A regional purchasing body for public hospitals needs a bedside machine that moves both ankles of a lying or seated patient slowly and repeatedly. Patients after surgery, stroke or long bed rest cannot do this themselves, and staff cannot do it for an hour at a time. The same machine presses the soles rhythmically and feeds air to the calf cuffs that the wards already own.

It is bought by tender for many wards, so hospital technicians must be able to replace worn leads and padding with ordinary tools. It is used indoors for sessions of up to 60 minutes, several times a day, wiped with disinfectant and sometimes splashed. The patient holds a stop button. If power fails, the feet stay where they are and the cuffs empty.

The maker is a medium-sized medical equipment firm. In-house or nearby it has moulding, casting, machining, sheet metal, forming, sewing, coating, extrusion, gear cutting, printing and electronics assembly.

| Need | Target or limit |
|---|---|
| Volume | 250 a year |
| Ankle travel | at least 50° toes down, 35° toes up |
| Ankle torque, both feet together | 20 N m in work, 30 N m peak |
| Ankle speed | up to 5°/s |
| Torque on one ankle in a spasm | at most 20 N m |
| Slope of the legs | adjustable over at least 50°, without tools |
| Pressing on each sole | 50 N over 10 mm, at least 25 a minute, never over 100 N |
| Resting weight | 4 kg a foot, 50 N a calf |
| Cuff air | 0.16 bar, hose bore 8 mm |
| Width over all; length of stand | 500 mm each |
| Mass without hand controls | 11 kg |
| Carrying handle | 360 N |
| Mains | 100 to 240 V, 70 W, detachable C13 cord |
| Safety | IEC 60601-1, class I, type B |

**Design reasoning**

## What the legs ask of the machine

Three loads decide the structure.

- **Ankle torque:** 30 N m peak, 15 a foot.
- **Leg weight:** about 40 N on each foot and 50 N on each calf.
- **Spasm:** a leg can push harder than the motor. Holding the feet without power means a drive that cannot be turned from outside, so limiting the motor's current does not protect the patient. Something between drive and foot must give way below 20 N m.

## A T between the legs

Both feet hang from a central stem, and the calves lie in two hollows of a crossbar. The foot centres are 270 mm apart. The whole housing tilts on a pin between two posts.

| Choice | Taken | Alternative, and why it loses |
|---|---|---|
| Ankle drive | one motor, one cross shaft | A motor and worm set for each foot moves them separately, but adds 0.7 kg |
| Holding without power | single-start worm | Spur or planetary gears run back under the foot's weight and need a brake |
| Foot support | one arm from the stem | A fork needs a second bearing outside each foot, in the way of laying the leg in |
| Sole pressing | sprung rod on an eccentric | A bladder at 0.16 bar needs 50/0.016 = 3,100 mm², 63 mm across: no longer a point |
| Leg slope | pin in five holes, gas spring | A powered tilt adds another drive for a setting made before the session |

## Turning two ankles

The bought gear motor gives 3 N m at 60 rpm. A 40 to 1 worm turns that into 9°/s, which the board cuts to 5. With the worm at about 40% efficiency, 30 N m needs 30/(40 × 0.4) = 1.9 N m from the gear head.

The worm's lead angle is 4.3°, so it holds while friction stays above about 0.07. Its wheel is a quadrant of 15 teeth: 135° of rim for 100° of travel. Limit switches trip 1° past each end, and hardened pins stop the quadrant at 4°.

## Letting go in a spasm

Each foot's hub turns on the shaft. Disc springs press a 90° vee in the hub's end onto a cross pin with 1,230 N. Contact lies about 9.5 mm from the axis. With friction of 0.15 the pin rides out at 1,230 × 0.0095 × 1.35 = 16 N m. Shims set it to 16 to 17 N m. Two feet then give at most 34 N m, barely within the worm set's 35. Should friction rise to 0.2, a hub set to 17 N m gives 19, and two pass the 35, so a stronger worm set must be found before release.

The arms are 6 mm sheet, with a leg 47 mm wide under the sole. At 17 N m, twist gives 33 MPa of shear. A 155 N load at the foot's centre, 61 mm from the bend, adds 34 MPa of bending. Combined, that is 66 MPa. At 3 mm the shear alone would be about 125 MPa, and 5052 yields.

The gear case's four feet stand on two 12 mm square bars across the spine, which carry the torque out towards its flanges.

## Setting the slope

With the stem 30° down, 8 kg of legs acts 280 mm ahead of the pin: 22 N m. Two feet pushing until they let go add 34 N m about the ankle axis, and their 230 N acts there on a lever of up to 190 mm: 44 N m more. Without a clamp the machine tips before that, but I size the lock for the full 100 N m. At its 60 mm radius that is 1,670 N, or 33 MPa of shear in the 8 mm plunger pin.

A 150 N gas spring acts on a lever of 51 mm with the stem 30° down and 29 mm with it 30° up. It is meant to balance the empty housing.

## A rod on a spring

A 5 mm eccentric lifts a sleeve by 10 mm. The rod stands in the sleeve on a spring preloaded to about 52 N, which reaches 82 N when the rod is pressed flat. On a 15.9 mm rod that is 0.4 MPa. Until the rod bottoms, and with the return spring, the motor needs at most (82 + 12.5) × 0.005 = 0.47 N m of its rated 0.5. A bearing in the home bracket takes about seven tenths of the rod's force off the gearbox.

## Making 250 a year

One-sided forming tools suit the large shells at this volume. They ask for draft, generous radii and an even 2 mm sheet without bosses, so the cover screws go into metal behind.

| Pieces | Material | Process |
|---|---|---|
| Upper and lower cover | ABS V0 | vacuum forming, routing |
| Foot trays, undercovers | ABS | vacuum forming, routing |
| Frame plate, spine, rear panel, arms, brackets | aluminium 5052-H32 | laser and bend; holes near bends drilled after |
| Stem panels | aluminium 5052-H32 | laser, powder coat |
| Cheek, sector | steel S355 | laser, bend, ream, zinc |
| Base, sole plates, handle bar | aluminium 6061-T6 | laser, drill |
| Posts | aluminium 6061-T6 | turn, mill |
| Bearers | aluminium 6061-T6 | saw, drill |
| Gear case, lid, manifold | aluminium 6061-T6 | mill |
| Cross shaft, hubs | steel C45 | turn, grind; the hubs' vees hardened |
| Sole rod, guide | acetal | turn |
| Sleeve, eccentric | aluminium 6061-T6 | turn |
| Rod foot | stainless 303 | turn |
| Liner, straps, tabs, handle | fabric | cut, sew |

Motors, worm set, bearings, gas spring, plunger, pump, valves, medical power supply, handset and stop button are bought.

## Carrying it

The webbing handle is screwed through the cover into a 6 mm bar, so the cover carries none of the 360 N. With half the load on each handle screw, the moment at the bar's rear handle hole is 180 × 141 × 101/242 = 10.6 N m. The section is 24 mm wide less a 6 mm hole, which gives 98 MPa.

## Leads, air and spills

The mains inlet sits under the near wing and faces the floor. Low-voltage leads run along the stem. The only leads that flex with the ankles are two plug-in cordsets outside the housing, changed without opening it.

Handset, stop button and hoses plug into a rear panel that stays on the frame. The stop button's contact is in series with the relay feeding every drive. The air valves vent when that rail drops.

## Assembly and service

1. Posts go on the base.
2. Gear case, motor, pump and electrics go on the frame.
3. The lower cover and cheeks follow, and the housing is hung on its pin.
4. Hubs, arms, trays, undercovers and liners are fitted.
5. The upper cover drops on last, and the handle is screwed down.

Slots let the cover lift past the hubs and rear plugs, so it also comes off first. The sole and heel pads hold to hook tape, and the liner comes out for washing.

## Check against the brief

| Target | Verdict |
|---|---|
| 250 a year | met: no process needs a larger run |
| Ankle travel | met: 60° down, 40° up |
| 20 and 30 N m | met on paper, the 30 only if both feet share it evenly, as each lets go at 16; heating over 60 minutes to be tested |
| 5°/s | met: 9°/s available |
| 20 N m in a spasm | 16 to 17 by calculation; to be tested on every hub |
| Slope | met: 60° in five positions |
| Sole pressing | missed: on paper 52 to 82 N, 10 mm, 30 a minute, but when the foot has squashed the pad the rod bottoms, and its spring no longer keeps it under 100 N; before release the rod needs sprung travel for a fully squashed pad too, on a softer spring with the same preload, and a deeper undercover to make room, so that it cannot bottom; spring, sleeve and undercover are to be worked out together, then tested |
| Resting weight | to be tested: the cover under the calves, and stability |
| Cuff air | pump gives 0.6 bar, relief at 0.2; couplings fit the 8 mm hose bore; filling to be tested |
| Width, stand | met: 446 and 500 mm |
| 11 kg | about 9.8 kg estimated, over my own aim of 8.2; the clamp, guards and damper below must share the 1.2 kg left; to be weighed with them |
| 360 N handle | bar met at 98 MPa, as 6061-T6 yields at 240 or more; complete handle to be tested |
| Mains | voltage and C13 cord met; about 1.8 A at 24 V, 43 W before losses, so the 70 W is to be tested |
| Power failure | to be tested |
| IEC 60601-1 | missed until the bottoming rod above, and tipping, finger gaps and the sinking stem below, are cured; then to be tested |
| Ward service | met for leads and padding |
| Wiping, splashes | not shown: ABS and fabrics to be tried with the wards' disinfectants, and the cover's slots with splashed water |
| Several sessions a day | not shown: at 1,800 presses an hour, fatigue of the rods' springs and wear of the worm set are to be worked out |

Weak spots, all still open:

- **Tipping:** with the stem 30° down and the calves lifted, an estimated further push of 40 N on the soles would tip the machine on a stand of 406 mm. The base therefore reaches 94 mm further forward, to the 500 mm allowed, for 0.36 kg. The 230 N of two feet still tips it, so it also needs a removable clamp that holds its rear down to bed or chair. Clamp, posts, base and the sector's 3 mm flange must be worked out for the 100 N m that then reaches them, and the 4 mm plate for its bending too, as its length makes it springier.
- **Ankle height:** the axis is fixed 66 mm over the sole pad, an estimated 15 to 18 mm from an average adult's. Over the 100° of travel the ankle then shifts by 23 to 28 mm, more than 5 mm of padding can take up, so the hub holes in the arms must move to suit, with the feet's room over the base worked out again, and the buyer must say which range of patients to fit. The calves must also be free to follow in their hollows; to be tested.
- **Fingers:** the arms pass 3.7 to 7.5 mm from the stem's flat wall, but the gap grows where the ridge and nose round away. The inner strap loops pass closer than 25 mm. Both need a finger-probe test. Flat guards, parallel to the arms because the wall leans away from them, must carry it on as far as the arms sweep, and the feet must move out until the loops clear wall and guards by 25 mm, which adds bending in the arms.
- **Changing slope:** with the feet in and the calves lifted, the legs outweigh the gas spring, so staff must support the stem. A damper beside the gas spring, its size to be worked out, must let the stem sink slowly under the legs' 22 N m.

The model that follows still has no clamp, the open finger gaps, the stem without a damper and the rod's 10 mm of travel. Each of these can hurt someone, so I hold back its release until all four are changed, the ankle height is settled and a stronger worm set is found.

design.py (build123d, millimetres) builds the pieces and their assembly, and ends with product, the parts list, where each made piece names the folder of its shop programs. Its other words: bodies: what moves as one, the first standing still; joins: how the copies of a body hold; joints: a tree, each at 0 in the pose drawn; stops: copies that meet at the end of a range; loops: pins that close a linkage; couples: gears, screws, belts and cables; followers: pushed along until they touch; springs: their two ends; cables: drawn only; order: each copy with the way it comes from, and how far; show: about six seconds of the product at work; beside: lies by the product; carries: the load of its use; yearly: how many are made in a year; spec: the ratings, loads, sizes and flows of such a product; drives: what moves each axis; tools: tool points with their payload. Part 1 of 5:

FILE: design.py
"""A passive motion machine for both ankles, with an air pump for calf cuffs."""
import functools
from math import asin, atan, atan2, cos, degrees, hypot, pi, radians, sin, tan

from build123d import *


# ---- Axes. The housing's x runs down the stem and its z = 0 is the seam; a foot's x runs to the toes and its z up the shin.
PIN_AT = (-26, 165)  # posture pin, x and z over the floor
PIN_X, PIN_Z = 185, -30  # the same pin in the housing
TILT = 30  # the stem slopes down by this
POSTURES = (-30, -15, 0, 15, 30)  # slopes that the lock holds; in the steepest the foot shells stay 80 over the base, and the stem's nose 58
AXIS_X, AXIS_Z = 309, 114  # ankle axis in the housing, as high as the ridge has room for
ANKLE_AT = (22, 45)  # the same axis in a foot, by the ankle bones: 66 over the sole pad and 43 ahead of the heel pad
PLANTAR = 15  # the feet point by this beyond square to the stem
PLANTAR_MOST, DORSAL_MOST = 60, 40
FOOT_Y = 135
ROD_X, THROW = 94, 5  # sole rod and its eccentric

# ---- Base
BASE_T, BASE_Z, BASE_X, PAD_AT = 4, 10, 47, (209, 162)  # the plate's middle lies at BASE_X, so that it reaches further forward than back against tipping
FRONT_PAD_X, FRONT_PAD = 283, (25, 21)  # two more pads, where the legs' weight comes down
LOBE_X, LOBE_Y, LOBE_R, WAIST_SIDE, WAIST_END = 185, 156, 65, 163, 185
POST_Y, POST_D, POST_FOOT_D, POST_FLARE, POST_OVER, POST_CHAMFER = 75, 32, 42, 45, 14, 2
POST_FLATS, POST_FLAT_L = 26, 90
POST_PCD, POST_TAP, POST_BORE, POST_BORE_L, LOCK_POST_BORE_L = 29, 10, 19, 135, 74
DOWEL_D, DOWEL_L, DOWEL_PRESS, DOWEL_SLIP, DOWEL_DEEP = 4, 10, 3.98, 4.02, 8  # two under each post line up the hinge's bores
STRUT_FOOT, STRUT_SEAT_W, STRUT_NOSE, NOSE_R = 15, 12, (50, 12), 8  # the gas spring's studs: up the near post, and from the pin on the cheek
STOP_CLEAR, STOP_CLEAR_L = 6.5, 13  # for the stop screw's plain shank
POST_BOND, BOND_TAP, SECTOR_BOND = 18, 11, (-40, 2)  # the earth lead across the hinge, from the pin

# ---- Covers
WALL = 2
DRAFT, REAR_X, REAR_R = 3, 3, 10
STEM_L, STEM_W, STEM_END_R, RIDGE_H, RIDGE_R = 410, 116, 36, 140, 16
WING_W, WING_L, WING_SWEEP, WING_R, WING_DRAFT, LIP_R, BLEND_R = 420, 146, 16, 52, 6, 11, 22
CALF_Y, CALF_Z, CALF_R = 136, 54, 105
RIM_WING, RIM_NOSE, RIM_REAR, RIM_R = 13, 9, 4, 30  # the lower cover stands out by these
RIM_STEM = 5  # and beside the stem, where a finger keeps 25 of room to the heel
PAN_IN, PAN_DEEP, PAN_DRAFT, PAN_R = 22, 10, 20, 4  # the lower cover's pan
PANEL_FROM, PANEL_TO, PANEL_R, PANEL_GAP, HUB_HOLE = 282, 352, 6, 0.5, 25  # slots that let the cover lift off past the hubs
PANEL_SCREW_X = (292, 342)
REAR_SLOT, REAR_SLOT_R, REAR_LAP = (50, 110), 10, 6  # the cover laps over the rear panel and lifts off past its plugs and hoses
REAR_FOOT, REAR_HEAD, REAR_FOOT_SCREW, REAR_HEAD_SCREW = 44, 39, (36, 20), 31
INLET_HATCH, DRAIN_X, DRAIN_D = (44, 64), 374, 10  # in the lower cover
HANDLE_X, HANDLE_SPAN, HANDLE_W, HANDLE_T, HANDLE_RISE, HANDLE_R = 172, 130, 22, 3, 30, 36

# ---- Foot shell
SEAM_Z, HEEL_X, TOE_X, SHELL_W, TOE_R, SHELL_R = -28, 32, 236, 104, 30, 5
SHELL_DRAFT, HEEL_FLARE = 3, 10
HEEL_TOP, TOE_TOP = 42, -17
TRAY_RIM = ((14, HEEL_TOP), (70, 22), (77, 45), (88, 43), (138, 7), (190, TOE_TOP + 2), (215, TOE_TOP))
STEP_Z, KEEL_Z, KEEL_X, KEEL_R, KEEL_IN = -54, -89, 127, 26, 1

# ---- Liner and straps. "Along" runs down the instep, "up" is square to it.
INSTEP, COLLAR_SLOPE = 20, 45
FOAM, LINER_W, ARCH_R, VAMP_UP = 5, 99, 40, 108
LAP_DROP, LAP_OVER, LAP_UNDER, LAP_BOUND = 6, 30, 45, 50  # the near flaps lie this much lower; degrees of the other shoulder that each flap covers, and of its own that a near one has bound
VAMP_FROM, VAMP_TO = 6, 212
COLLAR_UP, COLLAR_FROM, COLLAR_TO = 90, -112, -8
TOE_BEND_X, TOE_RISE, TOE_RAMP, TOE_FOLD, TOE_BACK = 190, 20, 66, 165, 24
HEEL_PAD_H, HEEL_PAD_ARC, TOE_FLAP_W = 110, 100, 84
BINDING_W, WEB, STRAP_W, STRAP_END_R, TAB_W = 13, 1.5, 50, 10, 50
STRAPS = ((31, 7, 2), (95, 30, 10), (159, 42, 28))  # each rivet along and up, and how far its loop leans in
TAB_L, TAB_NOSE_R, TAB_HEM = 34, 13, 13
LOOP_WIRE, LOOP_PITCH = 3, 14
RIVET_HOLE, HEEL_RIVET_Z, HEEL_RIVET_OFF = 4.2, 20, 38  # two in each heel cup, so many degrees off its middle, hold the heel pad's hook tape
HOSE_D, HOSE_Y, HOSE_Z = 11, 13, 96

# ---- Frame and posture hinge
SHEET, FRAME_IN, EAR_W, EAR_H, EAR_SCREW_Z = 2, 7, 16, 14, 11
FRONT_SCREW_Y, REAR_SCREW_Y, STEM_SCREW_X = 90, 150, 362
STEM_EAR_X, STEM_EAR_W = 327, 90
CLINCH = {4: (7.9, 2, 5.4), 5: (8.7, 2, 6.4), 6: (11, 4, 8.7)}  # self-clinching nuts: body, height and hole by thread
PAN_SCREW_IN = 14
SPINE_FROM, SPINE_TO, SPINE_W, SPINE_H = 54, 358, 100, 32
SPINE_TAIL_L, SPINE_TAIL_H = 70, 14  # behind the cheeks it bears only the pump, and its flanges taper
BEARER, BEARER_L, BEARER_STUD_Y = 12, 90, 39  # two square bars lead the ankle's torque from the gear case to the spine's flanges
CHEEK_T, CHEEK_Y, CHEEK_IN, CHEEK_FROM, CHEEK_TO, CHEEK_R = 3, 60.5, 29, -60, 20, 15
CHEEK_BOLT_X, CHEEK_BOLT_Y, CHEEK_HOLE = (135, 165, 195), 39, 6.4
LOCK_R, LOCK_HOLE, STOP_R, STOP_W, SECTOR_R, SECTOR_OVER = 60, 8.3, 36, 7, 70, 11
PIN_D, PIN_FIT, PIN_L, PIN_CHAMFER, CLIP_GROOVE = 10, 9.92, 184, 0.8, (8, 1.1)  # DIN 6799 clips
BAR_FROM, BAR_W, BAR_HEAD_W, BAR_T = 23, 24, 44, 6

# ---- Ankle drive. The case's origin is the ankle axis.
MODULE, TEETH, TEETH_KEPT, CENTRES, BACKLASH, WHEEL_W, WHEEL_OD = 1.5, 40, 15, 40, 0.15, 14, 64.5  # the wheel is a quadrant
WORM_D, WORM_THREAD_L, WORM_NECK, WORM_END = 19.8, 28, 14, 61
CASE_L, CASE_TOP, CASE_BACK, CASE_FACE, CASE_R, CASE_LEG, CASE_ARCH, CASE_GAP_TOP = 84, 18, -23, 17, 10, 12, -58, -64
CASE_BORE, CASE_LIP, SEAT_IN, END_PLAY, SHIM_T = 66, 25, 14, 0.2, 0.2
BOSS_W, BOSS_TO = 60, -19  # only a boss for bearing and sensor stands out to the case's back
WHEEL_HUB_D, WHEEL_HUB_FROM, WHEEL_WEB_R, WHEEL_WEB_T = 26, -12, 24, 8
LID_T, LID_H, LID_R, LID_SCREW_X, LID_SCREW_Z = 6, 55, 4, 36, (11, -24)
CASE_BOLT_X, CASE_BOLT_Y, CASE_TOP_X, CAP_SCREW_Z, CAP_T, CAP_W = 36, (-11, 11), 36, 18, 4, 32
LEAD_IN, TOP_TAP, CAP_TAP, FOOT_TAP, SENSOR_TAP = 0.3, 9.5, 8.5, 14, 5  # chamfer and thread depths
SHAFT_D, SHAFT_L, COLLAR_D, KEY, KEY_SUNK, KEYWAY_TO = 15, 140, 18, 5, 3, 9.8  # DIN 6885 key
WHEEL_KEY_L, WHEEL_KEY_Y = 25, 1
JOURNAL_D, CAM_TO, NOTCH_W, NOTCH_TO = 14, 31, 4.05, 9.3  # the shaft's ends; on each a dowel turns the limit cam or the sensor's rotor by its notch
STOP_PIN_R, STOP_PIN_D, STOP_PIN_L, STOP_PIN_PRESS, STOP_PIN_SLIP, OVERRUN = 19.5, 6, 40, 5.98, 6.03, 4
CAM_T, CAM_R, CAM_LOBE_R, CAM_LOBE, CAM_FLANK, LIMIT_X = 5, 15, 21.5, 52.5, 16, 34  # each switch is set to trip a degree past full travel
TRIM_T, TRIM_W, TRIM_FROM, TRIM_TO, TRIM_SCREW_X, TRIM_SCREW_Z, TRIM_PLAY = 3, 20, -21, 8, (31.5, 38.5), -16, 1.5  # the plates that the switches are set by
SENSOR_D, SENSOR_T, SENSOR_EARS = 38, 5.5, 25
HUB_D, HUB_FLANGE_W, HUB_FLANGE_R, HUB_FLANGE_T, HUB_PCD, HUB_SPIGOT, HUB_SPIGOT_L = 20, 35.5, 5, 4, 36, 24.9, 3
# Each hub turns on the shaft, and disc springs press the vee in its end onto a cross pin with 1230 N. At 17 N m, which is 115 N on the ball of the foot,
# the pin rides out and that foot swings free; it clicks home when it is turned back. Both together cannot pass the worm set's 35 N m.
RELEASE_PIN_D, RELEASE_PIN_L, RELEASE_PRESS, VEE_DEEP, VEE_ROOT = 5, 24, 4.98, 1.85, 1.5  # the vee has 90 degrees and a round root
DISCS, DISC_D, DISC_BORE, DISC_T, DISC_FITTED, DISC_SHIM_T = 4, 28, 14.2, 1.25, 1.8, 1
MOTOR_X, BRACKET_T, BRACKET_W, BRACKET_FOOT, BRACKET_BOLT = 224, 3, 50, 34, (24, 17)
COUPLING_X, COUPLING_D, COUPLING_L, COUPLING_SCREW = 246, 20, 30, 10

# ---- Inside a foot
ARM_Y, ARM_T, ARM_BEND, ARM_R, ARM_FROM, ARM_TO, ARM_REACH = 59, 6, 9, 24, 14, 61, 167  # an arm sweeps less than 8 from the stem's wall, so no finger gets between
ARM_BOLT_X, ARM_BOLT_Y = (24, 51), 22
PLATE_T, PLATE_IN = 4, 4.5
TRAY_SCREW_Y = 38
STANDOFFS = ((7, 0), (178, -TRAY_SCREW_Y), (178, TRAY_SCREW_Y))  # tray screws that also hold the undercover
SIDE_SCREWS = [(x, side * TRAY_SCREW_Y) for x in (68, 146) for side in (-1, 1)]  # with those, one lies ahead of each strap and one behind it, close to the walls
TRAY_BUSH_D, TRAY_BUSH_T, TRAY_BUSH_SPIGOT, TRAY_BUSH_CHAMFER, TRAY_HOLE = 18, 1.2, 9, 0.7, 10  # under the sole pad
TRAY_BUSH_SINK = (4.5, 9)  # ISO 10642 M4
PLATE_WINDOWS = ((138, (50, 60)), (202, (44, 70)))
ROD_D, ROD_DOME, ROD_HOLLOW, ROD_ROOF, ROD_SKIRT_D = 15.9, 3, 12.5, 3, 17.9
SLEEVE_D, SLEEVE_BORE, SLEEVE_MOUTH, SLEEVE_LIP, SLEEVE_UNDER = 20, 18, 16, 2, 4  # at full lift it stays this far under the pad's top
ROD_FOOT_D, ROD_FOOT_T, ROD_SPIGOT_D, ROD_SPIGOT_L = 26, 2, 17.92, 4
CUSHION_D, CUSHION_WIRE, CUSHION_COILS, CUSHION_FREE = 12, 1.4, 11, 50  # the rod lifts 52 N, and gives its whole stroke by 82 N, which is 0.4 MPa on the sole
ECCENTRIC_D, ECCENTRIC_Z = 22, -67
GUIDE_D, GUIDE_FLANGE_D, GUIDE_FLANGE_T, GUIDE_PILOT_D, GUIDE_PILOT_L, GUIDE_BORE = 24, 27, 2, 22.8, 10, 20.15
SPRING_D, SPRING_WIRE, SPRING_COILS, SPRING_FREE = 26, 1.4, 3, 27
ROD_MOTOR_Y, FLANGE_SCREW_X, FLANGE_SCREW_Y, FLANGE_TO = -17, (78, 101), 27, 35
HOME_Y, HOME_T, HOME_TO, HOME_ASIDE, HOME_PRESSED = 6, 3, 118, 3, 9  # the home bracket also bears the eccentric's outer end
HOME_WINDOW, HOME_WINDOW_Y, ROD_PILOT = (28, 27.3), 14.5, 10.03  # room for the rod and its spring; the gearbox's boss centres in the other bracket
ECCENTRIC_BORE, ECCENTRIC_NOSE, RING_GROOVE, STUB_L = 6.03, 2.5, (19.2, 1.3), 10  # snap ring SW 20
FOOT_LEAD_Y, FOOT_LEAD_Z, GUIDE_HOLE, PAD_WINDOW, NOTCH_PLAY = 22, -42, 24.5, 22, 1.5
HEEL_SEAT_D, HEEL_SEAT_DEEP = 14, 0.4  # a flat on the round heel for the flange of the lead's socket

# ---- Air and electrics
PUMP_X, PUMP_FEET, PUMP_PORT_X = 86, (48, 60), 82
MANIFOLD_X, MANIFOLD_L, MANIFOLD_W, MANIFOLD_H, FEED_X, GALLERY_X, GALLERY_Z = 78, 55, 40, 20, 6, 41, 14
VALVE_X, VALVE_Y, VALVE_SCREWS, VALVE_PORTS, MANIFOLD_SCREWS = 37, 12, 27, 8, ((16, 6), (49, -6))
SUPPLY_AT, SUPPLY_HOLES = (48, -118), (44.5, 95.3)  # 2 x 4 inch open frame
BOARD_AT, BOARD_SIZE, BOARD_CORNER, BOARD_HOLES, BOARD_T, BOARD_Z = (88, 118), 100, 3, 90, 1.6, 8
INLET_AT = (106, -112)  # under the near wing and facing the floor, where no spill reaches it
EARTH_AT, SOCKET_Y, SOCKET_Z, LEAD_OUT = (134, -68), (-5, 15), 24, (300, 43)
PLUGS = {"supply": (-30, -42), "near valve": (-14, -42), "far valve": (-3, -42), "pump": (8.5, -42), "motor": (24, -42), "sensor": (43, -30), "limits": (43, -12),
         "near foot": (43, 8), "far foot": (43, 24), "handset": (-43, -26), "stop": (-43, -11), "pressure": (-26, -24)}  # on the board
STOP_SWITCH_AT, HANDSET_AT = (-300, 250), (-375, 240)  # on the floor behind the machine
STOP_COIL_AT, HANDSET_COIL_AT, COIL_R, COIL_TURNS = (-305, 120), (-470, 130), 64, 4  # their leads of 2 m reach a lying patient's hand and chest

# ---- Index plunger M16 x 1.5, bought
PLUNGER_D = 16  # body's thread
PLUNGER_PITCH = 1.5  # thread pitch, fine
PLUNGER_PIN = 8  # pin diameter, hardened, -0.02 to -0.05
PLUNGER_TRAVEL = 8  # the pin stands out by, and draws back by
PLUNGER_THREAD = 26  # thread length under the hexagon
PLUNGER_AF = 19  # hexagon across flats
PLUNGER_HEX = 8  # hexagon height
PLUNGER_KNOB = 31  # knob diameter
PLUNGER_KNOBH = 29  # knob height

# ---- Gas spring 6/15, 150 N, bought
STRUT_L = 185  # length extended, between the balls' middles
STRUT_STROKE = 60  # stroke
STRUT_ROD = 6  # rod diameter
STRUT_TUBE = 15  # tube diameter
STRUT_BODY = 90  # tube length
STRUT_BALL = 8  # ball diameter
STRUT_RISE = 9  # ball's middle above the bracket
STRUT_HEAD = 13  # socket's outer diameter
STRUT_SHANK = 8  # socket's shank diameter
STRUT_END = 16  # ball's middle to the shank's end
STRUT_TH = 6  # stud's thread
STRUT_TL = 10  # length of the stud's thread
STRUT_HEX = 8  # across the stud's flats

# ---- Flanged bush 10 x 12 x 7, bought
BUSH_BORE = 10  # shaft diameter
BUSH_OD = 12  # housing bore
BUSH_L = 7  # length in all, flange included
BUSH_FLANGE = 18  # flange diameter
BUSH_T = 1  # flange thickness
BUSH_CH = 0.8  # length of the lead-in outside

# ---- Rubber foot 20 x 10, bought
PAD_D = 20  # diameter at the product
PAD_D2 = 17  # diameter at the floor
PAD_H = 10  # height
PAD_HOLE = 4.3  # hole for the screw
PAD_SINK = 9  # recess for the screw's head
PAD_SEAT = 2.8  # from the product to the face under the screw's head
PAD_WASHER = 10.6  # washer's outside diameter

# ---- Worm gear motor 46 x 32, bought
ROD_MOTOR_BOX_L = 46  # gearbox length
ROD_MOTOR_BOX_W = 32  # gearbox width
ROD_MOTOR_BOX_H = 25  # gearbox height
ROD_MOTOR_END = 14.5  # from the shaft to the gearbox's far end
ROD_MOTOR_MOTOR = 24.4  # motor diameter
ROD_MOTOR_MOTOR_L = 31  # motor length
ROD_MOTOR_SHAFT = 6  # output shaft's diameter
ROD_MOTOR_OUT = 14  # shaft beyond the mounting face
ROD_MOTOR_FLAT = 5.5  # shaft across its flat
ROD_MOTOR_FLAT_L = 11  # length of the flat
ROD_MOTOR_BACK = 0  # shaft beyond the other side (0 = one shaft end)
ROD_MOTOR_BOSS = 10  # diameter of the bush round the shaft
ROD_MOTOR_BOSS_H = 0.8  # height of that bush
ROD_MOTOR_HX = 33  # fixing holes, along the gearbox
ROD_MOTOR_HY = 18  # fixing holes, across
ROD_MOTOR_SCREW = 3  # fixing thread, metric coarse
ROD_MOTOR_DEEP = 5  # depth of the thread

# ---- Subminiature microswitch with roller lever, bought
SWITCH_HX = -8.6  # lever's hinge along x
SWITCH_HY = 7.6  # lever's hinge above the mounting holes
SWITCH_REACH = 16  # lever's length from its hinge
SWITCH_LIFT = 12.5  # lever's slope at rest
SWITCH_WIDE = 3.6  # lever width
SWITCH_ROLLER = 4.8  # roller diameter, 0 for a plain lever
SWITCH_RISE = 3.4  # roller's axis above the lever
SWITCH_L = 19.8  # case length
SWITCH_H = 10.2  # case height
SWITCH_T = 6.4  # case thickness
SWITCH_BELOW = 2.9  # mounting holes above the case's foot
SWITCH_PITCH = 9.5  # between the mounting holes
SWITCH_HOLE = 2.35  # mounting hole
SWITCH_PX = -2.5  # plunger from the middle, along x
SWITCH_PD = 2  # plunger diameter
SWITCH_TX = [-8, 0.8, 8]  # terminals along x
SWITCH_TERM_W = 3.2  # terminal width
SWITCH_TERM_L = 6.4  # terminal length
SWITCH_TERM_T = 0.5  # terminal thickness
SWITCH_EYE = 1.6  # hole in the terminal, 0 for none

# ---- IEC 60320 C14 inlet with fuse and switch, bought
INLET_W = 50  # overall width
INLET_H = 51.5  # overall height
INLET_CORE = 31  # width of the flange without its screw lugs
INLET_T = 3  # flange thickness
INLET_CUT_W = 27.5  # cut-out width
INLET_CUT_H = 47.5  # cut-out height
INLET_CUT_R = 2  # largest corner radius of the cut-out
INLET_SCREWS = [-20, 20]  # screws from the middle, along x; none if it snaps in
INLET_SCREW = 3.4  # screw hole, countersunk for M3
INLET_CLIPS = []  # sides with a snap, -1 and 1; none if it is screwed
INLET_PANEL = 5  # panel thickness (snap-in: exact, screwed: the most)
INLET_INLET_Y = -13.5  # middle of the inlet from the middle of the cut-out
INLET_FUSE_Y = [0.3]  # middle of the fuse drawer; none without a fuse
INLET_SWITCH_Y = 14  # middle of the switch
INLET_TILT = 9  # the rocker's tilt to either side
INLET_BEHIND = 24  # depth of the body behind the panel's outside
INLET_TAB = 4.8  # tab width, 0.8 thick
INLET_TAB_L = 8  # tab length

# ---- Rubber buffer 10 x 10, bought
BUFFER_D = 10  # diameter
BUFFER_H = 10  # height over the plates, without studs
BUFFER_THREAD = 4  # thread, major diameter
BUFFER_PLATE = 1  # thickness of the plates
BUFFER_LOW_STUD = [10]  # stud below the lower plate, none in kind C
BUFFER_LOW_NUT = []  # depth of the tapped hole in the lower plate, none in kinds A and B
BUFFER_TOP_STUD = [10]  # stud above the upper plate, none in kinds B and C
BUFFER_TOP_NUT = []  # depth of the tapped hole in the upper plate, none in kind A

# ---- Hose barb M5, bought
BARB_D = 5  # thread's major diameter
BARB_PITCH = 0.8  # thread pitch
BARB_L = 4.5  # thread length
BARB_HEX = 8  # hexagon across flats
BARB_HEX_H = 4  # hexagon height
BARB_HOSE = 4  # hose bore
BARB_BARB = 4.8  # diameter over the barbs
BARB_BARB_L = 14  # length of the tail above the hexagon
BARB_N = 3  # barbs
BARB_BORE = 2.5  # waterway
BARB_H = 22.5  # overall length
SENSOR_BARB = (2.5, 3.2, 10, 1.5)  # hose bore, over the barbs, tail and airway of the small one, whose tube also grips the pressure sensor's 3 mm nozzle

# ---- Planetary gear motor 36 mm, bought
MOTOR_D = 36  # gearbox diameter
MOTOR_MOTOR = 35.8  # motor diameter
MOTOR_GEAR = 39.5  # gearbox length, longer with each stage
MOTOR_CAN = 57  # motor length behind it
MOTOR_SHAFT = 8  # shaft diameter
MOTOR_FLAT = 7  # shaft thickness at the flat
MOTOR_CUT = 15  # length of the flat
MOTOR_E = 20  # shaft length from the front face
MOTOR_BOSS = 22  # centring boss diameter
MOTOR_BH = 2.5  # centring boss height
MOTOR_PCD = 28  # bolt circle
MOTOR_N = 4  # tapped holes
MOTOR_MS = 3  # thread of the holes
MOTOR_DEEP = 7  # depth of the holes

# ---- M8 connectors, IEC 61076-2-104, on each foot's lead, bought
LEAD_D = 4  # the cord, 4 x 0.25 mm2, made for drag chains
LEAD_THREAD = 8  # the thread between plug and socket
LEAD_MATE = 6  # its length
LEAD_BODY = 10  # a socket's thread in the wall
LEAD_HOLE = 10.2  # hole in the wall
LEAD_TAIL = 12  # a socket's length behind its flange
LEAD_FLANGE = (13, 3)  # its flange
LEAD_NUT = (12, 2.5)  # its nut, across flats and high
LEAD_ELBOW = 15  # from the wall to the middle of a plug's cord
LEAD_ARM = 30  # from a plug's axis to the end of its bend guard
LEAD_GUARD = 16  # length of that guard


LOW = (Align.CENTER, Align.CENTER, Align.MIN)
HIGH = (Align.CENTER, Align.CENTER, Align.MAX)


def slope(angle):
    return tan(radians(angle))


def polar(radius, angle):
    return Vector(radius * cos(radians(angle)), radius * sin(radians(angle)))


def strip(start, heading, runs, thickness):
    """The section of a bent strip. Its middle line starts at start; each run is a straight, then a turn to the left on an inside radius."""
    at, sides = Vector(start), ([], [])
    for length, turn, radius in runs:
        for side, offset_by in zip(sides, (thickness / 2, -thickness / 2)):
            a = at + polar(offset_by, heading + 90)
            b = a + polar(length, heading)
            if length:
                side.append(Edge.make_line(a, b))
            if turn:
                hand = 90 if turn > 0 else -90
                centre = at + polar(length, heading) + polar(radius + thickness / 2, heading + hand)
                side.append(Edge.make_three_point_arc(*(centre + polar((b - centre).length, heading - hand + turn * k / 2) for k in range(3))))
        at += polar(length, heading)
        if turn:
            at = centre + polar(radius + thickness / 2, heading - hand + turn)
            heading += turn
    ends = [Edge.make_line(sides[0][0] @ 0, sides[1][0] @ 0), Edge.make_line(sides[0][-1] @ 1, sides[1][-1] @ 1)]
    return Face(Wire(sides[0] + sides[1] + ends))


def tangent(a, b):
    """Heading and length of the straight from circle a to circle b, each (x, y, radius); a radius is positive if passed turning left."""
    apart = hypot(b[0] - a[0], b[1] - a[1])
    lean = asin((a[2] - b[2]) / apart)
    return degrees(atan2(b[1] - a[1], b[0] - a[0]) + lean), apart * cos(lean)


def threaded(circles, thickness):
    """Start, heading and runs of a strip that is led from a point round circles to a point."""
    legs = [tangent(a, b) for a, b in zip(circles, circles[1:])]
    turns = [(after[0] - before[0]) % (360 if c[2] > 0 else -360) for before, after, c in zip(legs, legs[1:], circles[1:])]
    return circles[0][:2], legs[0][0], [(leg[1], turn, abs(c[2]) - thickness / 2) for leg, turn, c in zip(legs, turns + [0], circles[1:])]


def sloped(angle, along=0):
    """The plane across a foot whose normal runs down a line of that slope; its x is the foot's y."""
    way = Vector(cos(radians(angle)), 0, -sin(radians(angle)))
    return Plane(way * along, x_dir=(0, 1, 0), z_dir=way)


def on_instep(along, up, angle=INSTEP):
    """x and z in the foot."""
    point = polar(along, -angle) + polar(up, 90 - angle)
    return point.X, point.Y


# ---------------------------------------------------------------- Base
def bay_radius(across, deep):
    """The hollow between two lobes that touches both: their centres lie across to each side, and deep beyond its bottom."""
    return (across**2 + deep**2 - LOBE_R**2) / (2 * (LOBE_R + deep))


DOWELS = [(0, side * POST_PCD / 2) for side in (-1, 1)]


def make_base_plate():
    lobe = Vector(LOBE_X, LOBE_Y)
    side_r, end_r = bay_radius(LOBE_X, LOBE_Y - WAIST_SIDE), bay_radius(LOBE_Y, LOBE_X - WAIST_END)
    meets = [lobe + (bay - lobe).normalized() * LOBE_R for bay in (Vector(0, WAIST_SIDE + side_r), Vector(WAIST_END + end_r, 0))]
    with BuildPart() as plate:
        with BuildSketch():
            with BuildLine():
                RadiusArc((0, WAIST_SIDE), meets[0], -side_r)
                ThreePointArc(meets[0], lobe + polar(LOBE_R, 45), meets[1])
                RadiusArc(meets[1], (WAIST_END, 0), -end_r)
                mirror(about=Plane.XZ)
                mirror(about=Plane.YZ)
            make_face()
        extrude(amount=BASE_T)
        with GridLocations(2 * PAD_AT[0], 2 * PAD_AT[1], 2, 2):
            Hole(4 / 2)
        with Locations((PIN_AT[0] - BASE_X, -POST_Y), (PIN_AT[0] - BASE_X, POST_Y)):
            with PolarLocations(POST_PCD / 2, 3):
                Hole(5.5 / 2)
            with Locations(*DOWELS):
                Hole(DOWEL_SLIP / 2)
    return plate.part


POST_PIN = PIN_AT[1] - BASE_Z - BASE_T
POST_H = POST_PIN + POST_OVER
STRUT_Y = CHEEK_T - CHEEK_Y  # both of the gas spring's studs seat on this plane
STRUT_SEAT, PIN_LEAD_IN = POST_Y + STRUT_Y, 0.8


def post_body(hollow):
    with BuildPart() as post:
        Cylinder(POST_D / 2, POST_H, align=LOW)
        Cone(POST_FOOT_D / 2, POST_D / 2, POST_FLARE, align=LOW)
        chamfer(post.faces().sort_by(Axis.Z)[-1].edges(), POST_CHAMFER)
        with Locations((0, POST_FLATS, POST_H), (0, -POST_FLATS, POST_H)):
            Box(POST_D, POST_FLATS, POST_FLAT_L, align=HIGH, mode=Mode.SUBTRACT)
        Cylinder(POST_BORE / 2, hollow, align=LOW, mode=Mode.SUBTRACT)
        with PolarLocations(POST_PCD / 2, 3):
            Cylinder(5 / 2, POST_TAP, align=LOW, mode=Mode.SUBTRACT)
        with Locations(*DOWELS):
            Cylinder(DOWEL_PRESS / 2, DOWEL_DEEP, align=LOW, mode=Mode.SUBTRACT)
            with Locations((0, 0, DOWEL_DEEP)):
                Cone(DOWEL_PRESS / 2, 0, 0.3 * DOWEL_D, align=LOW, mode=Mode.SUBTRACT)
        with Locations(Plane.XZ), Locations((0, POST_PIN)):
            Hole(PIN_D / 2)
        chamfer([e for e in post.edges().filter_by(GeomType.CIRCLE) if abs(e.radius - PIN_D / 2) < 0.01], PIN_LEAD_IN)
    return post.part


def make_post():
    with BuildPart() as post:
        add(post_body(POST_BORE_L))
        with Locations(Plane((0, STRUT_SEAT, STRUT_FOOT), x_dir=(1, 0, 0), z_dir=(0, 1, 0))):
            Box(POST_FOOT_D, STRUT_SEAT_W, POST_D, align=LOW, mode=Mode.SUBTRACT)  # seat of the gas spring's stud
            Cylinder(STRUT_TH / 2, STRUT_SEAT, align=HIGH, mode=Mode.SUBTRACT)
    return post.part


def make_lock_post():
    with BuildPart() as post:
        add(post_body(LOCK_POST_BORE_L))
        with Locations(Plane.XZ):
            with Locations((0, POST_PIN - LOCK_R)):
                Hole(PLUNGER_D / 2)  # M16 x 1.5
        with Locations(Plane((0, POST_FLATS / 2, POST_PIN - STOP_R), z_dir=(0, 1, 0))):
            CounterBoreHole(6 / 2, STOP_CLEAR / 2, STOP_CLEAR_L)
        with Locations(Plane((0, POST_FLATS / 2, POST_PIN - POST_BOND), z_dir=(0, 1, 0))):
            Cylinder(4 / 2, BOND_TAP, align=HIGH, mode=Mode.SUBTRACT)
    return post.part


CLIP_Y = POST_Y + POST_FLATS / 2 + 0.25


def make_hinge_pin():
    with BuildPart() as pin:
        Cylinder(PIN_FIT / 2, PIN_L)
        chamfer(pin.edges().filter_by(GeomType.CIRCLE), PIN_CHAMFER)
        with BuildSketch(Plane.XY.offset(CLIP_Y), Plane.XY.offset(-CLIP_Y - CLIP_GROOVE[1])):
            Circle(PIN_D)
            Circle(CLIP_GROOVE[0] / 2, mode=Mode.SUBTRACT)
        extrude(amount=CLIP_GROOVE[1], mode=Mode.SUBTRACT)
    return pin.part


# ---------------------------------------------------------------- Covers
def wing_outline(grow, root, back):
    """Half of the crossbar in plan, from y = root outward, grown all round."""
    tip_y = WING_W / 2 + grow
    tip_x = WING_L + grow / cos(radians(WING_SWEEP)) - grow * slope(WING_SWEEP)
    with BuildSketch() as plan:
        Polygon((back, root), (tip_x + (tip_y - root) * slope(WING_SWEEP), root), (tip_x, tip_y), (back, tip_y), align=None)
        fillet(plan.vertices().group_by(Axis.Y)[-1].sort_by(Axis.X)[-1], WING_R + grow)
    return plan.sketch


@functools.cache
def housing_body(inset, below):
    """The T-shaped skin, less inset all round, carried on below the seam."""
    with BuildPart() as wing:
        with BuildSketch(Plane.XY.offset(-below)):
            add(wing_outline(below * slope(WING_DRAFT) - inset, STEM_W / 6, -WING_R))
        extrude(amount=RIDGE_H + below, taper=WING_DRAFT)
        with Locations((0, CALF_Y, CALF_Z + CALF_R)):
            Cylinder(CALF_R + inset, 2 * STEM_L, rotation=(0, 90, 0), mode=Mode.SUBTRACT)
        split(bisect_by=Plane.XZ.offset(RIDGE_R - STEM_W / 2), keep=Keep.BOTTOM)
        hollow = wing.faces().filter_by(GeomType.CYLINDER)[0]
        fillet([e for e in hollow.edges() if e.center().Y > STEM_W / 2 and e.center().X > 0], LIP_R - inset)
    with BuildPart() as body:
        grow = below * slope(DRAFT) - inset
        with BuildSketch(Plane.XY.offset(-below)) as plan:
            with Locations((-WING_R, 0)):
                Rectangle(STEM_L + WING_R + grow, STEM_W + 2 * grow, align=(Align.MIN, Align.CENTER))
            fillet(plan.vertices().group_by(Axis.X)[-1], STEM_END_R + grow)
        extrude(amount=RIDGE_H - inset + below, taper=DRAFT)
        fillet(body.faces().sort_by(Axis.Z)[-1].edges().sort_by(Axis.X)[1:], RIDGE_R - inset)
        add([wing.part, wing.part.mirror(Plane.XZ)])
        split(bisect_by=REAR_WALL.offset(-inset), keep=Keep.BOTTOM)
        roots = [e for e in body.edges() if abs(abs(e.center().Y) + inset + 4 - STEM_W / 2) < 6 and REAR_X + RIDGE_R < e.center().X < STEM_L / 2 and 0 < e.center().Z < RIDGE_H - 2 * RIDGE_R]
        fillet(roots, BLEND_R + inset)
        fillet([e for e in body.faces().sort_by(Axis.X)[0].edges() if e.center().Z > 0], REAR_R - inset)
    return body.part


def on_wall(x, y, facing, draft, z=0):
    """The outer face of a drafted wall at that height over a point of the seam; the plane's y points up the wall."""
    out = polar(1, facing)
    return Plane(Vector(x, y, z) - out * (z * slope(draft)), x_dir=polar(1, facing + 90), z_dir=out + Vector(0, 0, slope(draft)))


def on_stem(x, z):
    """The near and the far wall of the stem."""
    return [on_wall(x, side * STEM_W / 2, side * 90, DRAFT, z) for side in (-1, 1)]


def front_x(y):
    return WING_L + (WING_W / 2 - y) * slope(WING_SWEEP)


REAR_WALL = on_wall(REAR_X, 0, 180, DRAFT)
WING_EARS = [ear for side in (-1, 1) for ear in ((front_x(FRONT_SCREW_Y), side * FRONT_SCREW_Y, side * WING_SWEEP, WING_DRAFT), (REAR_X, side * REAR_SCREW_Y, 180, DRAFT))]
EARS = [(*ear, EAR_W) for ear in WING_EARS] + [(STEM_EAR_X, side * STEM_W / 2, side * 90, DRAFT, STEM_EAR_W) for side in (-1, 1)]
COVER_SCREWS = [on_wall(*ear, EAR_SCREW_Z) for ear in WING_EARS] + on_stem(STEM_SCREW_X, EAR_SCREW_Z)
PANEL_SCREWS = [wall for x in PANEL_SCREW_X for wall in on_stem(x, EAR_SCREW_Z)]
WIPERS, LEAD_EXITS = on_stem(AXIS_X, AXIS_Z), on_stem(*LEAD_OUT)
COUPLINGS, SOCKETS = ([on_wall(REAR_X, y, 180, DRAFT, z).offset(-WALL - PANEL_GAP) for y in pair] for pair, z in (((-HOSE_Y, HOSE_Y), HOSE_Z), (SOCKET_Y, SOCKET_Z)))
INLET = Plane((*INLET_AT, 0), x_dir=(1, 0, 0), z_dir=(0, 0, -1))
INLET_BOLTS = [Plane(INLET.from_local_coords((x, 0)), INLET.x_dir, INLET.z_dir) for x in INLET_SCREWS]
HANDLE_SCREWS = [Plane((HANDLE_X + x, 0, RIDGE_H)) for x in (0, HANDLE_SPAN)]
COVER_HOLES = [(COVER_SCREWS, 4.5), (HANDLE_SCREWS, 6.6)]


def rear_slot():
    """In the housing's y and z; it runs out below the seam."""
    with BuildSketch() as slot:
        with Locations((0, REAR_SLOT[1])):
            RectangleRounded(REAR_SLOT[0], REAR_SLOT[1] + 2 * REAR_SLOT_R, REAR_SLOT_R, align=(Align.CENTER, Align.MAX))
    return slot.sketch


def panel_slot():
    """In the housing's x and z; it runs out below the seam."""
    with BuildSketch() as slot:
        with Locations((PANEL_FROM, AXIS_Z)):
            RectangleRounded(PANEL_TO - PANEL_FROM, AXIS_Z + 4 * PANEL_R, PANEL_R, align=(Align.MIN, Align.MAX))
        with Locations((AXIS_X, AXIS_Z)):
            Circle(HUB_HOLE / 2)
    return slot.sketch


def make_upper_cover():
    with BuildPart() as cover:
        add(housing_body(0, 5))
        add(housing_body(WALL, 10), mode=Mode.SUBTRACT)
        split(bisect_by=Plane.XY)
        for planes, diameter in COVER_HOLES:
            with Locations(*planes):
                Cylinder(diameter / 2, 4 * WALL, mode=Mode.SUBTRACT)
        with BuildSketch(Plane.YZ):
            add(rear_slot())
        extrude(amount=REAR_FOOT, mode=Mode.SUBTRACT)
        with BuildSketch(Plane.XZ):
            add(panel_slot())
        extrude(amount=STEM_W, both=True, mode=Mode.SUBTRACT)
    return cover.part


def make_stem_panel():
    """Closes a slot flush up to the hub, and stays on the frame with the socket for the foot's lead. Its origin is the ankle axis."""
    lead, *screws = (WIPERS[0].to_local_coords(wall.origin) for wall in (LEAD_EXITS[0], *PANEL_SCREWS[::2]))
    with BuildPart() as panel:
        with BuildSketch() as plan:
            with Locations((PANEL_FROM + PANEL_GAP - AXIS_X, PANEL_GAP - AXIS_Z)):
                Rectangle(PANEL_TO - PANEL_FROM - 2 * PANEL_GAP, AXIS_Z - 2 * PANEL_GAP, align=Align.MIN)
            fillet(plan.vertices().group_by(Axis.Y)[-1], PANEL_R - PANEL_GAP)
            fillet(plan.vertices().group_by(Axis.Y)[0], 2)
            Circle(HUB_HOLE / 2, mode=Mode.SUBTRACT)
            with Locations((lead.X, lead.Y)):
                Circle(LEAD_HOLE / 2, mode=Mode.SUBTRACT)
            with Locations(*[(at.X, at.Y) for at in screws]):
                Circle(4.5 / 2, mode=Mode.SUBTRACT)
        extrude(amount=WALL)
    return panel.part


def tee_outline(wing, stem, nose, rear, corner):
    """The T in plan, grown by so much round the crossbar, beside the stem, at its nose and at the rear."""
    with BuildSketch() as plan:
        add(wing_outline(wing, 0, REAR_X - rear))
        mirror(about=Plane.XZ)
        with Locations((WING_L / 2, 0)):
            Rectangle(STEM_L + nose - WING_L / 2, STEM_W + 2 * stem, align=(Align.MIN, Align.CENTER))
        fillet(plan.vertices().group_by(Axis.X)[-1], STEM_END_R + nose)
        fillet(plan.vertices().group_by(Axis.X)[0].filter_by(lambda v: abs(v.Y) > 1), corner)
        fillet([v for v in plan.vertices() if WING_L < v.X < PANEL_FROM and abs(abs(v.Y) - STEM_W / 2 - stem) < 0.01], BLEND_R - stem)
    return plan.sketch


@functools.cache
def pan_body(wall):
    """The hollow of the lower cover, with that much wall round it."""
    grow = wall / cos(radians(PAN_DRAFT)) - PAN_IN
    with BuildPart() as pan:
        with BuildSketch():
            add(tee_outline(grow, grow, grow, grow, REAR_R + PAN_IN + grow))
        extrude(amount=-PAN_DEEP - wall, taper=PAN_DRAFT)
        fillet(pan.faces().sort_by(Axis.Z)[0].edges(), PAN_R + wall)
    return pan.part


PAN_SCREWS = [(STEM_L - PAN_SCREW_IN, 0), *((x, side * y) for side in (-1, 1) for x, y in
              ((REAR_X + PAN_SCREW_IN, WING_W / 4), (WING_L / 2, WING_W / 2 - PAN_SCREW_IN), (front_x(CALF_Y) - PAN_SCREW_IN, CALF_Y)))]


def lower_cover_plan():
    with BuildSketch() as plan:
        add(tee_outline(RIM_WING, RIM_STEM, RIM_NOSE, RIM_REAR, RIM_R))
        with Locations(*[(PIN_X + (CHEEK_FROM + CHEEK_TO) / 2, side * (CHEEK_IN + CHEEK_Y) / 2) for side in (-1, 1)]):
            RectangleRounded(CHEEK_TO - CHEEK_FROM + 4, CHEEK_Y - CHEEK_IN + 4, 4, mode=Mode.SUBTRACT)
        with Locations(INLET_AT):
            RectangleRounded(*INLET_HATCH, 6, mode=Mode.SUBTRACT)  # for the mains plug and a finger on the rocker
        with Locations((DRAIN_X, 0)):
            Circle(DRAIN_D / 2, mode=Mode.SUBTRACT)
    return plan.sketch


def make_lower_cover():
    with BuildPart() as cover:
        with BuildSketch():
            Rectangle(2 * STEM_L + WING_L, 2 * WING_W)
        extrude(amount=-WALL)
        add(pan_body(WALL))
        add(pan_body(0), mode=Mode.SUBTRACT)
        extrude(lower_cover_plan(), amount=2 * PAN_DEEP, both=True, mode=Mode.INTERSECT)
        with Locations(*PAN_SCREWS):
            Hole(4.5 / 2)
    return cover.part


def handle_shape():
    bow = 2 * (2 * HANDLE_R + HANDLE_T) * sin(radians(HANDLE_RISE))
    rise = 4 * HANDLE_T
    flat = (HANDLE_SPAN + HANDLE_W - bow - 2 * rise * cos(radians(HANDLE_RISE))) / 2
    return (-HANDLE_W / 2, HANDLE_T / 2), 0, [(flat, HANDLE_RISE, HANDLE_R), (rise, -2 * HANDLE_RISE, HANDLE_R), (rise, HANDLE_RISE, HANDLE_R), (flat, 0, 0)]


def make_handle():
    with BuildPart() as handle:
        with BuildSketch(Plane.XZ):
            add(strip(*handle_shape(), HANDLE_T))
        extrude(amount=HANDLE_W / 2, both=True)
        with BuildSketch():
            with Locations((HANDLE_SPAN / 2, 0)):
                SlotCenterToCenter(HANDLE_SPAN, HANDLE_W)
        extrude(amount=HANDLE_SPAN, mode=Mode.INTERSECT)
        with Locations((0, 0), (HANDLE_SPAN, 0)):
            Hole(6.6 / 2)
    return handle.part


# ---------------------------------------------------------------- Foot shells
def sole_outline(rise, inset, toe_x=TOE_X, toe_r=TOE_R, draft=SHELL_DRAFT):
    """The shell in plan at that height over the seam, less inset."""
    grow = rise * slope(draft) - inset
    heel = HEEL_X - rise * slope(HEEL_FLARE)
    half = SHELL_W / 2 + grow
    with BuildSketch() as plan:
        with BuildLine():
            FilletPolyline((heel, -half), (toe_x + grow, -half), (toe_x + grow, half), (heel, half), radius=toe_r + grow)
            ThreePointArc((heel, half), (heel - half, 0), (heel, -half))
        make_face()
    return plan.sketch


@functools.cache
def tub(floor, top, inset, toe_x=TOE_X, toe_r=TOE_R, narrower=0):
    """A drafted tub between two heights, with a rounded floor, less inset all round."""
    with BuildPart() as body:
        for z in (floor + inset, top):
            with BuildSketch(Plane.XY.offset(z)):
                add(sole_outline(z - SEAM_Z, inset + narrower, toe_x, toe_r))
        loft(ruled=True)
        fillet(body.faces().sort_by(Axis.Z)[0].edges(), SHELL_R - inset)
    return body.part


def wall_y(z):
    return SHELL_W / 2 + (z - SEAM_Z) * slope(SHELL_DRAFT)


def tab_plane(number, side):
    """The tray's wall at a rivet; x runs up the tab."""
    x, z = on_instep(*STRAPS[number][:2])
    up, out = Vector(sin(radians(INSTEP)), 0, cos(radians(INSTEP))), Vector(0, side, 0)
    return Plane((x, side * wall_y(z), z), x_dir=up + out * slope(SHELL_DRAFT), z_dir=out - up * slope(SHELL_DRAFT))


TAB_PLANES = [tab_plane(number, side) for number in range(len(STRAPS)) for side in (-1, 1)]


def on_heel(z, facing):
    """The heel's round wall at that height, where it faces that way in plan."""
    at = Vector(HEEL_X - (z - SEAM_Z) * slope(HEEL_FLARE), 0, z) + polar(wall_y(z), facing)
    return Plane(at, x_dir=polar(1, facing + 90), z_dir=polar(1, facing) + Vector(0, 0, slope(HEEL_FLARE) * cos(radians(facing)) - slope(SHELL_DRAFT)))


HEEL_RIVETS = [on_heel(HEEL_RIVET_Z, 180 - side * HEEL_RIVET_OFF) for side in (-1, 1)]


def tray_rim():
    with BuildLine() as rim:
        FilletPolyline((-SHELL_W / 2, HEEL_TOP), *TRAY_RIM, (TOE_X + 10, TOE_TOP), radius=6.5)
    return rim.wire()


def above_tray_rim():
    """What the router takes off the formed tray, seen from the side."""
    with BuildSketch() as scrap:
        with BuildLine():
            rim = tray_rim()
            add(rim)
            Polyline(rim @ 1, (TOE_X + 10, 2 * HEEL_TOP), (-SHELL_W / 2, 2 * HEEL_TOP), rim @ 0)
        make_face()
    return scrap.sketch


TRAY_BUSHES = [*STANDOFFS, *SIDE_SCREWS]


def make_foot_tray():
    with BuildPart() as tray:
        add(tub(SEAM_Z, HEEL_TOP + 10, 0))
        add(tub(SEAM_Z, HEEL_TOP + 15, WALL), mode=Mode.SUBTRACT)
        with BuildSketch(Plane.XZ):
            add(above_tray_rim())
        extrude(amount=SHELL_W, both=True, mode=Mode.SUBTRACT)
        with Locations(*TAB_PLANES, *HEEL_RIVETS):
            Cylinder(RIVET_HOLE / 2, 4 * WALL, mode=Mode.SUBTRACT)
        with Locations(*TRAY_BUSHES):
            Hole(TRAY_HOLE / 2)
        with Locations((ROD_X, 0)):
            Hole(GUIDE_HOLE / 2)
    return tray.part


def make_tray_bush():
    """Its spigot stands on the sole plate and takes the screw's force; its flange, on z = 0, spreads the straps' pull over the tray's floor."""
    with BuildPart() as bush:
        Cylinder(TRAY_BUSH_D / 2, TRAY_BUSH_T, align=LOW)
        chamfer(bush.edges().sort_by(Axis.Z)[-1], TRAY_BUSH_CHAMFER)
        Cylinder(TRAY_BUSH_SPIGOT / 2, WALL, align=HIGH)
        with Locations((0, 0, TRAY_BUSH_T)):
            CounterSinkHole(TRAY_BUSH_SINK[0] / 2, TRAY_BUSH_SINK[1] / 2, counter_sink_angle=90)
    return bush.part


@functools.cache
def undercover_body(inset, above):
    with BuildPart() as body:
        add(tub(STEP_Z, SEAM_Z + above, inset))
        add(tub(KEEL_Z, STEP_Z + 2 * SHELL_R, inset, KEEL_X, KEEL_R, KEEL_IN))
    return body.part


PLATE_Z = SEAM_Z - PLATE_T
ARM_Z = PLATE_Z - ARM_T


def lead_entry(inward):
    """Where the foot's lead goes in; inward is the side of the stem."""
    return on_heel(FOOT_LEAD_Z, 180 - inward * degrees(asin(FOOT_LEAD_Y / wall_y(FOOT_LEAD_Z))))


UNDERCOVER_SCREWS = [(x, y, KEEL_Z if x < KEEL_X else STEP_Z) for x, y in STANDOFFS]


def undercover(inward):
    with BuildPart() as cover:
        add(undercover_body(0, 5))
        add(undercover_body(WALL, 10), mode=Mode.SUBTRACT)
        split(bisect_by=Plane.XY.offset(SEAM_Z), keep=Keep.BOTTOM)
        with Locations(((ARM_FROM + ARM_TO) / 2, inward * SHELL_W / 2, ARM_Z - NOTCH_PLAY)):
            Box(ARM_TO - ARM_FROM + 2 * NOTCH_PLAY, SHELL_W / 4, 3 * ARM_T, align=LOW, mode=Mode.SUBTRACT)  # notch for the arm
        with Locations(*UNDERCOVER_SCREWS):
            Cylinder(4.5 / 2, 3 * WALL, mode=Mode.SUBTRACT)
        with Locations(lead_entry(inward)):
            Cylinder(LEAD_HOLE / 2, 4 * WALL, mode=Mode.SUBTRACT)
        with Locations(lead_entry(inward).offset(-HEEL_SEAT_DEEP)):
            Cylinder(HEEL_SEAT_D / 2, WALL, align=LOW, mode=Mode.SUBTRACT)
    return cover.part


def make_near_undercover():
    return undercover(1)


def make_far_undercover():
    return undercover(-1)


# ---------------------------------------------------------------- Liner, straps and tabs
FLOOR_Z = SEAM_Z + WALL
ARCH_Y = LINER_W / 2 - ARCH_R  # the arch's two centres


def flaps(up, radius, leg, thickness):
    """Start, heading and runs of the far flap, which lies on top, and of the near one. Their shoulders have that outside radius, the far flap's about centres at that height."""
    inside, across = radius - thickness, ARCH_Y + radius - thickness / 2
    return (((across, up - leg), 90, [(leg, 90, inside), (2 * ARCH_Y, LAP_OVER, inside)]),
            ((-across, up - leg), 90, [(leg - LAP_DROP, -90, inside), (2 * ARCH_Y, -LAP_UNDER, inside - LAP_DROP)]))


def bindings(up, radius, leg):
    """Tapes on the edges of two flaps; the near one ends where its flap goes under."""
    over, (start, heading, ((straight, _, inside), _)) = flaps(up, radius + WEB, leg, WEB)
    return over, (start, heading, [(straight, -LAP_BOUND, inside)])

# The liner is a wrap: with the straps undone both pairs of flaps fold back, and the foot is laid in from above.
VAMP_SPRING, VAMP_LEG, COLLAR_SPRING, COLLAR_LEG = VAMP_UP - ARCH_R, LAP_DROP + 3, COLLAR_UP - ARCH_R + FOAM, 2 * LAP_DROP
VAMP, VAMP_FLAP = flaps(VAMP_SPRING, ARCH_R, VAMP_UP, FOAM)
COLLAR, COLLAR_FLAP = flaps(COLLAR_SPRING, ARCH_R - FOAM, COLLAR_UP, FOAM)
VAMP_BINDING, VAMP_FLAP_BINDING = bindings(VAMP_SPRING, ARCH_R, VAMP_LEG)
COLLAR_BINDING, COLLAR_FLAP_BINDING = bindings(COLLAR_SPRING, ARCH_R - FOAM, COLLAR_LEG)


def vamp_side():
    """The vamp seen from the side, in the foot's x and z: its lower edge lies along the sole pad and rises over the tray's toe."""
    low, spring = FLOOR_Z + FOAM - 1, VAMP_SPRING - VAMP_LEG
    return [on_instep(VAMP_FROM, VAMP_UP + 5), on_instep(VAMP_FROM, 20), (HEEL_X + 4, low), (TOE_X - TOE_R - 6, low),
            on_instep(VAMP_TO - BINDING_W, spring), on_instep(VAMP_TO, spring), on_instep(VAMP_TO, VAMP_UP + 5)]


def collar_side():
    at = functools.partial(on_instep, angle=COLLAR_SLOPE)
    spring = COLLAR_SPRING - COLLAR_LEG
    return [at(COLLAR_FROM, COLLAR_UP + 5), at(COLLAR_FROM, spring), at(COLLAR_FROM + BINDING_W, spring), (2, HEEL_TOP), (HEEL_X - 10, FLOOR_Z + 3 * FOAM),
            at(COLLAR_TO + 30, 20), at(COLLAR_TO, spring), at(COLLAR_TO, COLLAR_UP + 5)]


def panel(shape, angle, side):
    with BuildPart() as cloth:
        with BuildSketch(sloped(angle)):
            add(strip(*shape, FOAM))
        extrude(amount=TOE_X, both=True)
        with BuildSketch(Plane.XZ):
            Polygon(*side, align=None)
        extrude(amount=LINER_W, both=True, mode=Mode.INTERSECT)
    return cloth.part


def make_vamp():
    return panel(VAMP, INSTEP, vamp_side())


def make_vamp_flap():
    return panel(VAMP_FLAP, INSTEP, vamp_side())


def make_collar():
    return panel(COLLAR, COLLAR_SLOPE, collar_side())


def make_collar_flap():
    return panel(COLLAR_FLAP, COLLAR_SLOPE, collar_side())


def band(shape, width, thickness=WEB):
    """A length of webbing, centred on z."""
    with BuildPart() as web:
        with BuildSketch():
            add(strip(*shape, thickness))
        extrude(amount=width / 2, both=True)
    return web.part


def make_vamp_binding():
    return band(VAMP_BINDING, BINDING_W)


def make_vamp_flap_binding():
    return band(VAMP_FLAP_BINDING, BINDING_W)


def make_collar_binding():
    return band(COLLAR_BINDING, BINDING_W)


def make_collar_flap_binding():
    return band(COLLAR_FLAP_BINDING, BINDING_W)


HEEL_PAD_R = SHELL_W / 2 - WALL - 1
HEEL_PAD = (polar(HEEL_PAD_R - FOAM / 2, 180 - HEEL_PAD_ARC / 2), 270 - HEEL_PAD_ARC / 2, [(0, HEEL_PAD_ARC, HEEL_PAD_R - FOAM)])


def make_heel_pad():
    return band(HEEL_PAD, HEEL_PAD_H, FOAM)


SOLE_PAD_W = LINER_W - 2 * FOAM
SOLE_PAD = ((HEEL_X - SOLE_PAD_W / 2, FLOOR_Z + FOAM / 2), 0, [(TOE_BEND_X - HEEL_X + SOLE_PAD_W / 2, TOE_RISE, 4 * FOAM), (TOE_RAMP, TOE_FOLD, FOAM), (TOE_BACK, 0, 0)])


def sole_pad_plan():
    with BuildSketch() as plan:
        with BuildLine():
            edge = Polyline((HEEL_X, SOLE_PAD_W / 2), (TOE_BEND_X - 20, SOLE_PAD_W / 2), (TOE_BEND_X, TOE_FLAP_W / 2), (TOE_X + TOE_RAMP, TOE_FLAP_W / 2), (TOE_X + TOE_RAMP, 0))
            RadiusArc((HEEL_X - SOLE_PAD_W / 2, 0), edge @ 0, SOLE_PAD_W / 2)
            mirror(about=Plane.XZ)
        make_face()
        with Locations((ROD_X, 0)):
            Circle(PAD_WINDOW / 2, mode=Mode.SUBTRACT)
    return plan.sketch


def make_sole_pad():
    with BuildPart() as pad:
        with BuildSketch(Plane.XZ):
            add(strip(*SOLE_PAD, FOAM))
        extrude(amount=SOLE_PAD_W, both=True)
        extrude(sole_pad_plan(), amount=TOE_X, both=True, mode=Mode.INTERSECT)
    return pad.part


def loop_place(number, side):
    return Location(tab_plane(number, side)) * Location((TAB_L, 0, WEB + LOOP_WIRE / 2), (0, STRAPS[number][2], 0))


def strap_plane(number):
    return sloped(INSTEP, STRAPS[number][0])


def strap_shape(number):
    """Sewn round the near loop, over the arch, through the far loop and back over itself."""
    bar = sloped(INSTEP).to_local_coords((loop_place(number, 1) * Location((LOOP_PITCH, 0))).position)
    spring, eye = VAMP_SPRING, (LOOP_WIRE + WEB) / 2
    layer = [ARCH_R + WEB * (k + 0.5) + 0.2 * k for k in range(3)]
    heading, length = tangent((-ARCH_Y, spring, layer[1]), (-bar.X, bar.Y, eye))
    sewn = Vector(-ARCH_Y, spring) + polar(layer[1], heading - 90 - 15) + polar(WEB, heading + 180 - 15)
    loose = Vector(-ARCH_Y, spring) + polar(layer[2], heading - 90) + polar(length * 0.6, heading)
    return threaded([(sewn.X, sewn.Y, 0), (-ARCH_Y, spring, layer[1]), (-bar.X, bar.Y, eye), (-ARCH_Y, spring, -layer[0]), (ARCH_Y, spring, -layer[0]), (bar.X, bar.Y, eye),
                     (ARCH_Y, spring, layer[2]), (-ARCH_Y, spring, layer[2]), (loose.X, loose.Y, 0)], WEB)


def strap(number):
    with BuildPart() as web:
        add(band(strap_shape(number), STRAP_W))
        ends = [face for face in web.faces() if abs(face.area - WEB * STRAP_W) < 0.01]
        loose = min(ends, key=lambda face: face.center().Y)
        fillet(loose.edges().sort_by(SortBy.LENGTH)[:2], STRAP_END_R)
    return web.part


def make_ankle_strap():
    return strap(0)


def make_instep_strap():
    return strap(1)


def make_toe_strap():
    return strap(2)


TAB = threaded([(-TAB_NOSE_R, WEB / 2, 0), (TAB_L, WEB + LOOP_WIRE / 2, (LOOP_WIRE + WEB) / 2), (TAB_L - TAB_HEM, 1.5 * WEB + 0.1, 0)], WEB)


def tab_outline(length):
    """A shield that runs out along x to its full width."""
    with BuildSketch() as shield:
        with BuildLine():
            nose = CenterArc((0, 0), TAB_NOSE_R, 180, -50)
            flank = TangentArc(nose @ 1, (TAB_L - TAB_HEM - 1, TAB_W / 2), tangent=nose % 1)
            Polyline(flank @ 1, (length, TAB_W / 2), (length, 0))
            mirror(about=Plane.XZ)
        make_face()
        Circle(RIVET_HOLE / 2, mode=Mode.SUBTRACT)
    return shield.sketch


def make_tab():
    with BuildPart() as tab:
        with BuildSketch(Plane.XZ):
            add(strip(*TAB, WEB))
        extrude(amount=TAB_W, both=True)
        extrude(tab_outline(2 * TAB_L), amount=TAB_L, mode=Mode.INTERSECT)
    return tab.part


def make_loop():
    """Rectangular wire ring for 50 mm webbing; one long bar lies on the y axis."""
    with BuildPart() as loop:
        with BuildSketch(mode=Mode.PRIVATE) as middle:
            with Locations((LOOP_PITCH / 2, 0)):
                RectangleRounded(LOOP_PITCH, STRAP_W + 2 * LOOP_WIRE, LOOP_WIRE * 0.8)
        with BuildSketch(Plane.XZ):
            Circle(LOOP_WIRE / 2)
        sweep(path=middle.sketch.wire())
    return loop.part


# ---------------------------------------------------------------- Frame
FLOOR = 2 * SHEET  # top of the spine's floor
BAR_Z = RIDGE_H - WALL - BAR_T
CASE_BOLTS = [(AXIS_X + side * CASE_BOLT_X, y) for side in (-1, 1) for y in CASE_BOLT_Y]
BEARERS = [(AXIS_X + side * CASE_BOLT_X, 0) for side in (-1, 1)]
BEARER_STUDS = [(x, side * BEARER_STUD_Y) for x, _ in BEARERS for side in (-1, 1)]
BEARER_HOLES = [(CASE_BOLT_Y, 6.6), ((-BEARER_STUD_Y, BEARER_STUD_Y), 5.5)]
BRACKET_BOLTS = [(MOTOR_X + BRACKET_BOLT[0], side * BRACKET_BOLT[1]) for side in (-1, 1)]
CHEEK_BOLTS = [(x, side * CHEEK_BOLT_Y) for side in (-1, 1) for x in CHEEK_BOLT_X]


def corners(centre, size):
    return [(centre[0] + i * size[0] / 2, centre[1] + j * size[1] / 2) for i in (-1, 1) for j in (-1, 1)]


PUMP_BUFFERS = corners((PUMP_X, 0), PUMP_FEET)
SUPPLY_POSTS = corners(SUPPLY_AT, SUPPLY_HOLES)
BOARD_POSTS = corners(BOARD_AT, (BOARD_HOLES, BOARD_HOLES))
THROUGH_BOTH = [(CASE_BOLTS, 6.6), (PUMP_BUFFERS, 4.5)]
FLOOR_WINDOWS = [((PUMP_X + 6, 0), (56, 44)), ((CHEEK_BOLT_X[1] + 6, 0), (82, 48)), ((AXIS_X, 0), (48, 68))]  # through frame and spine
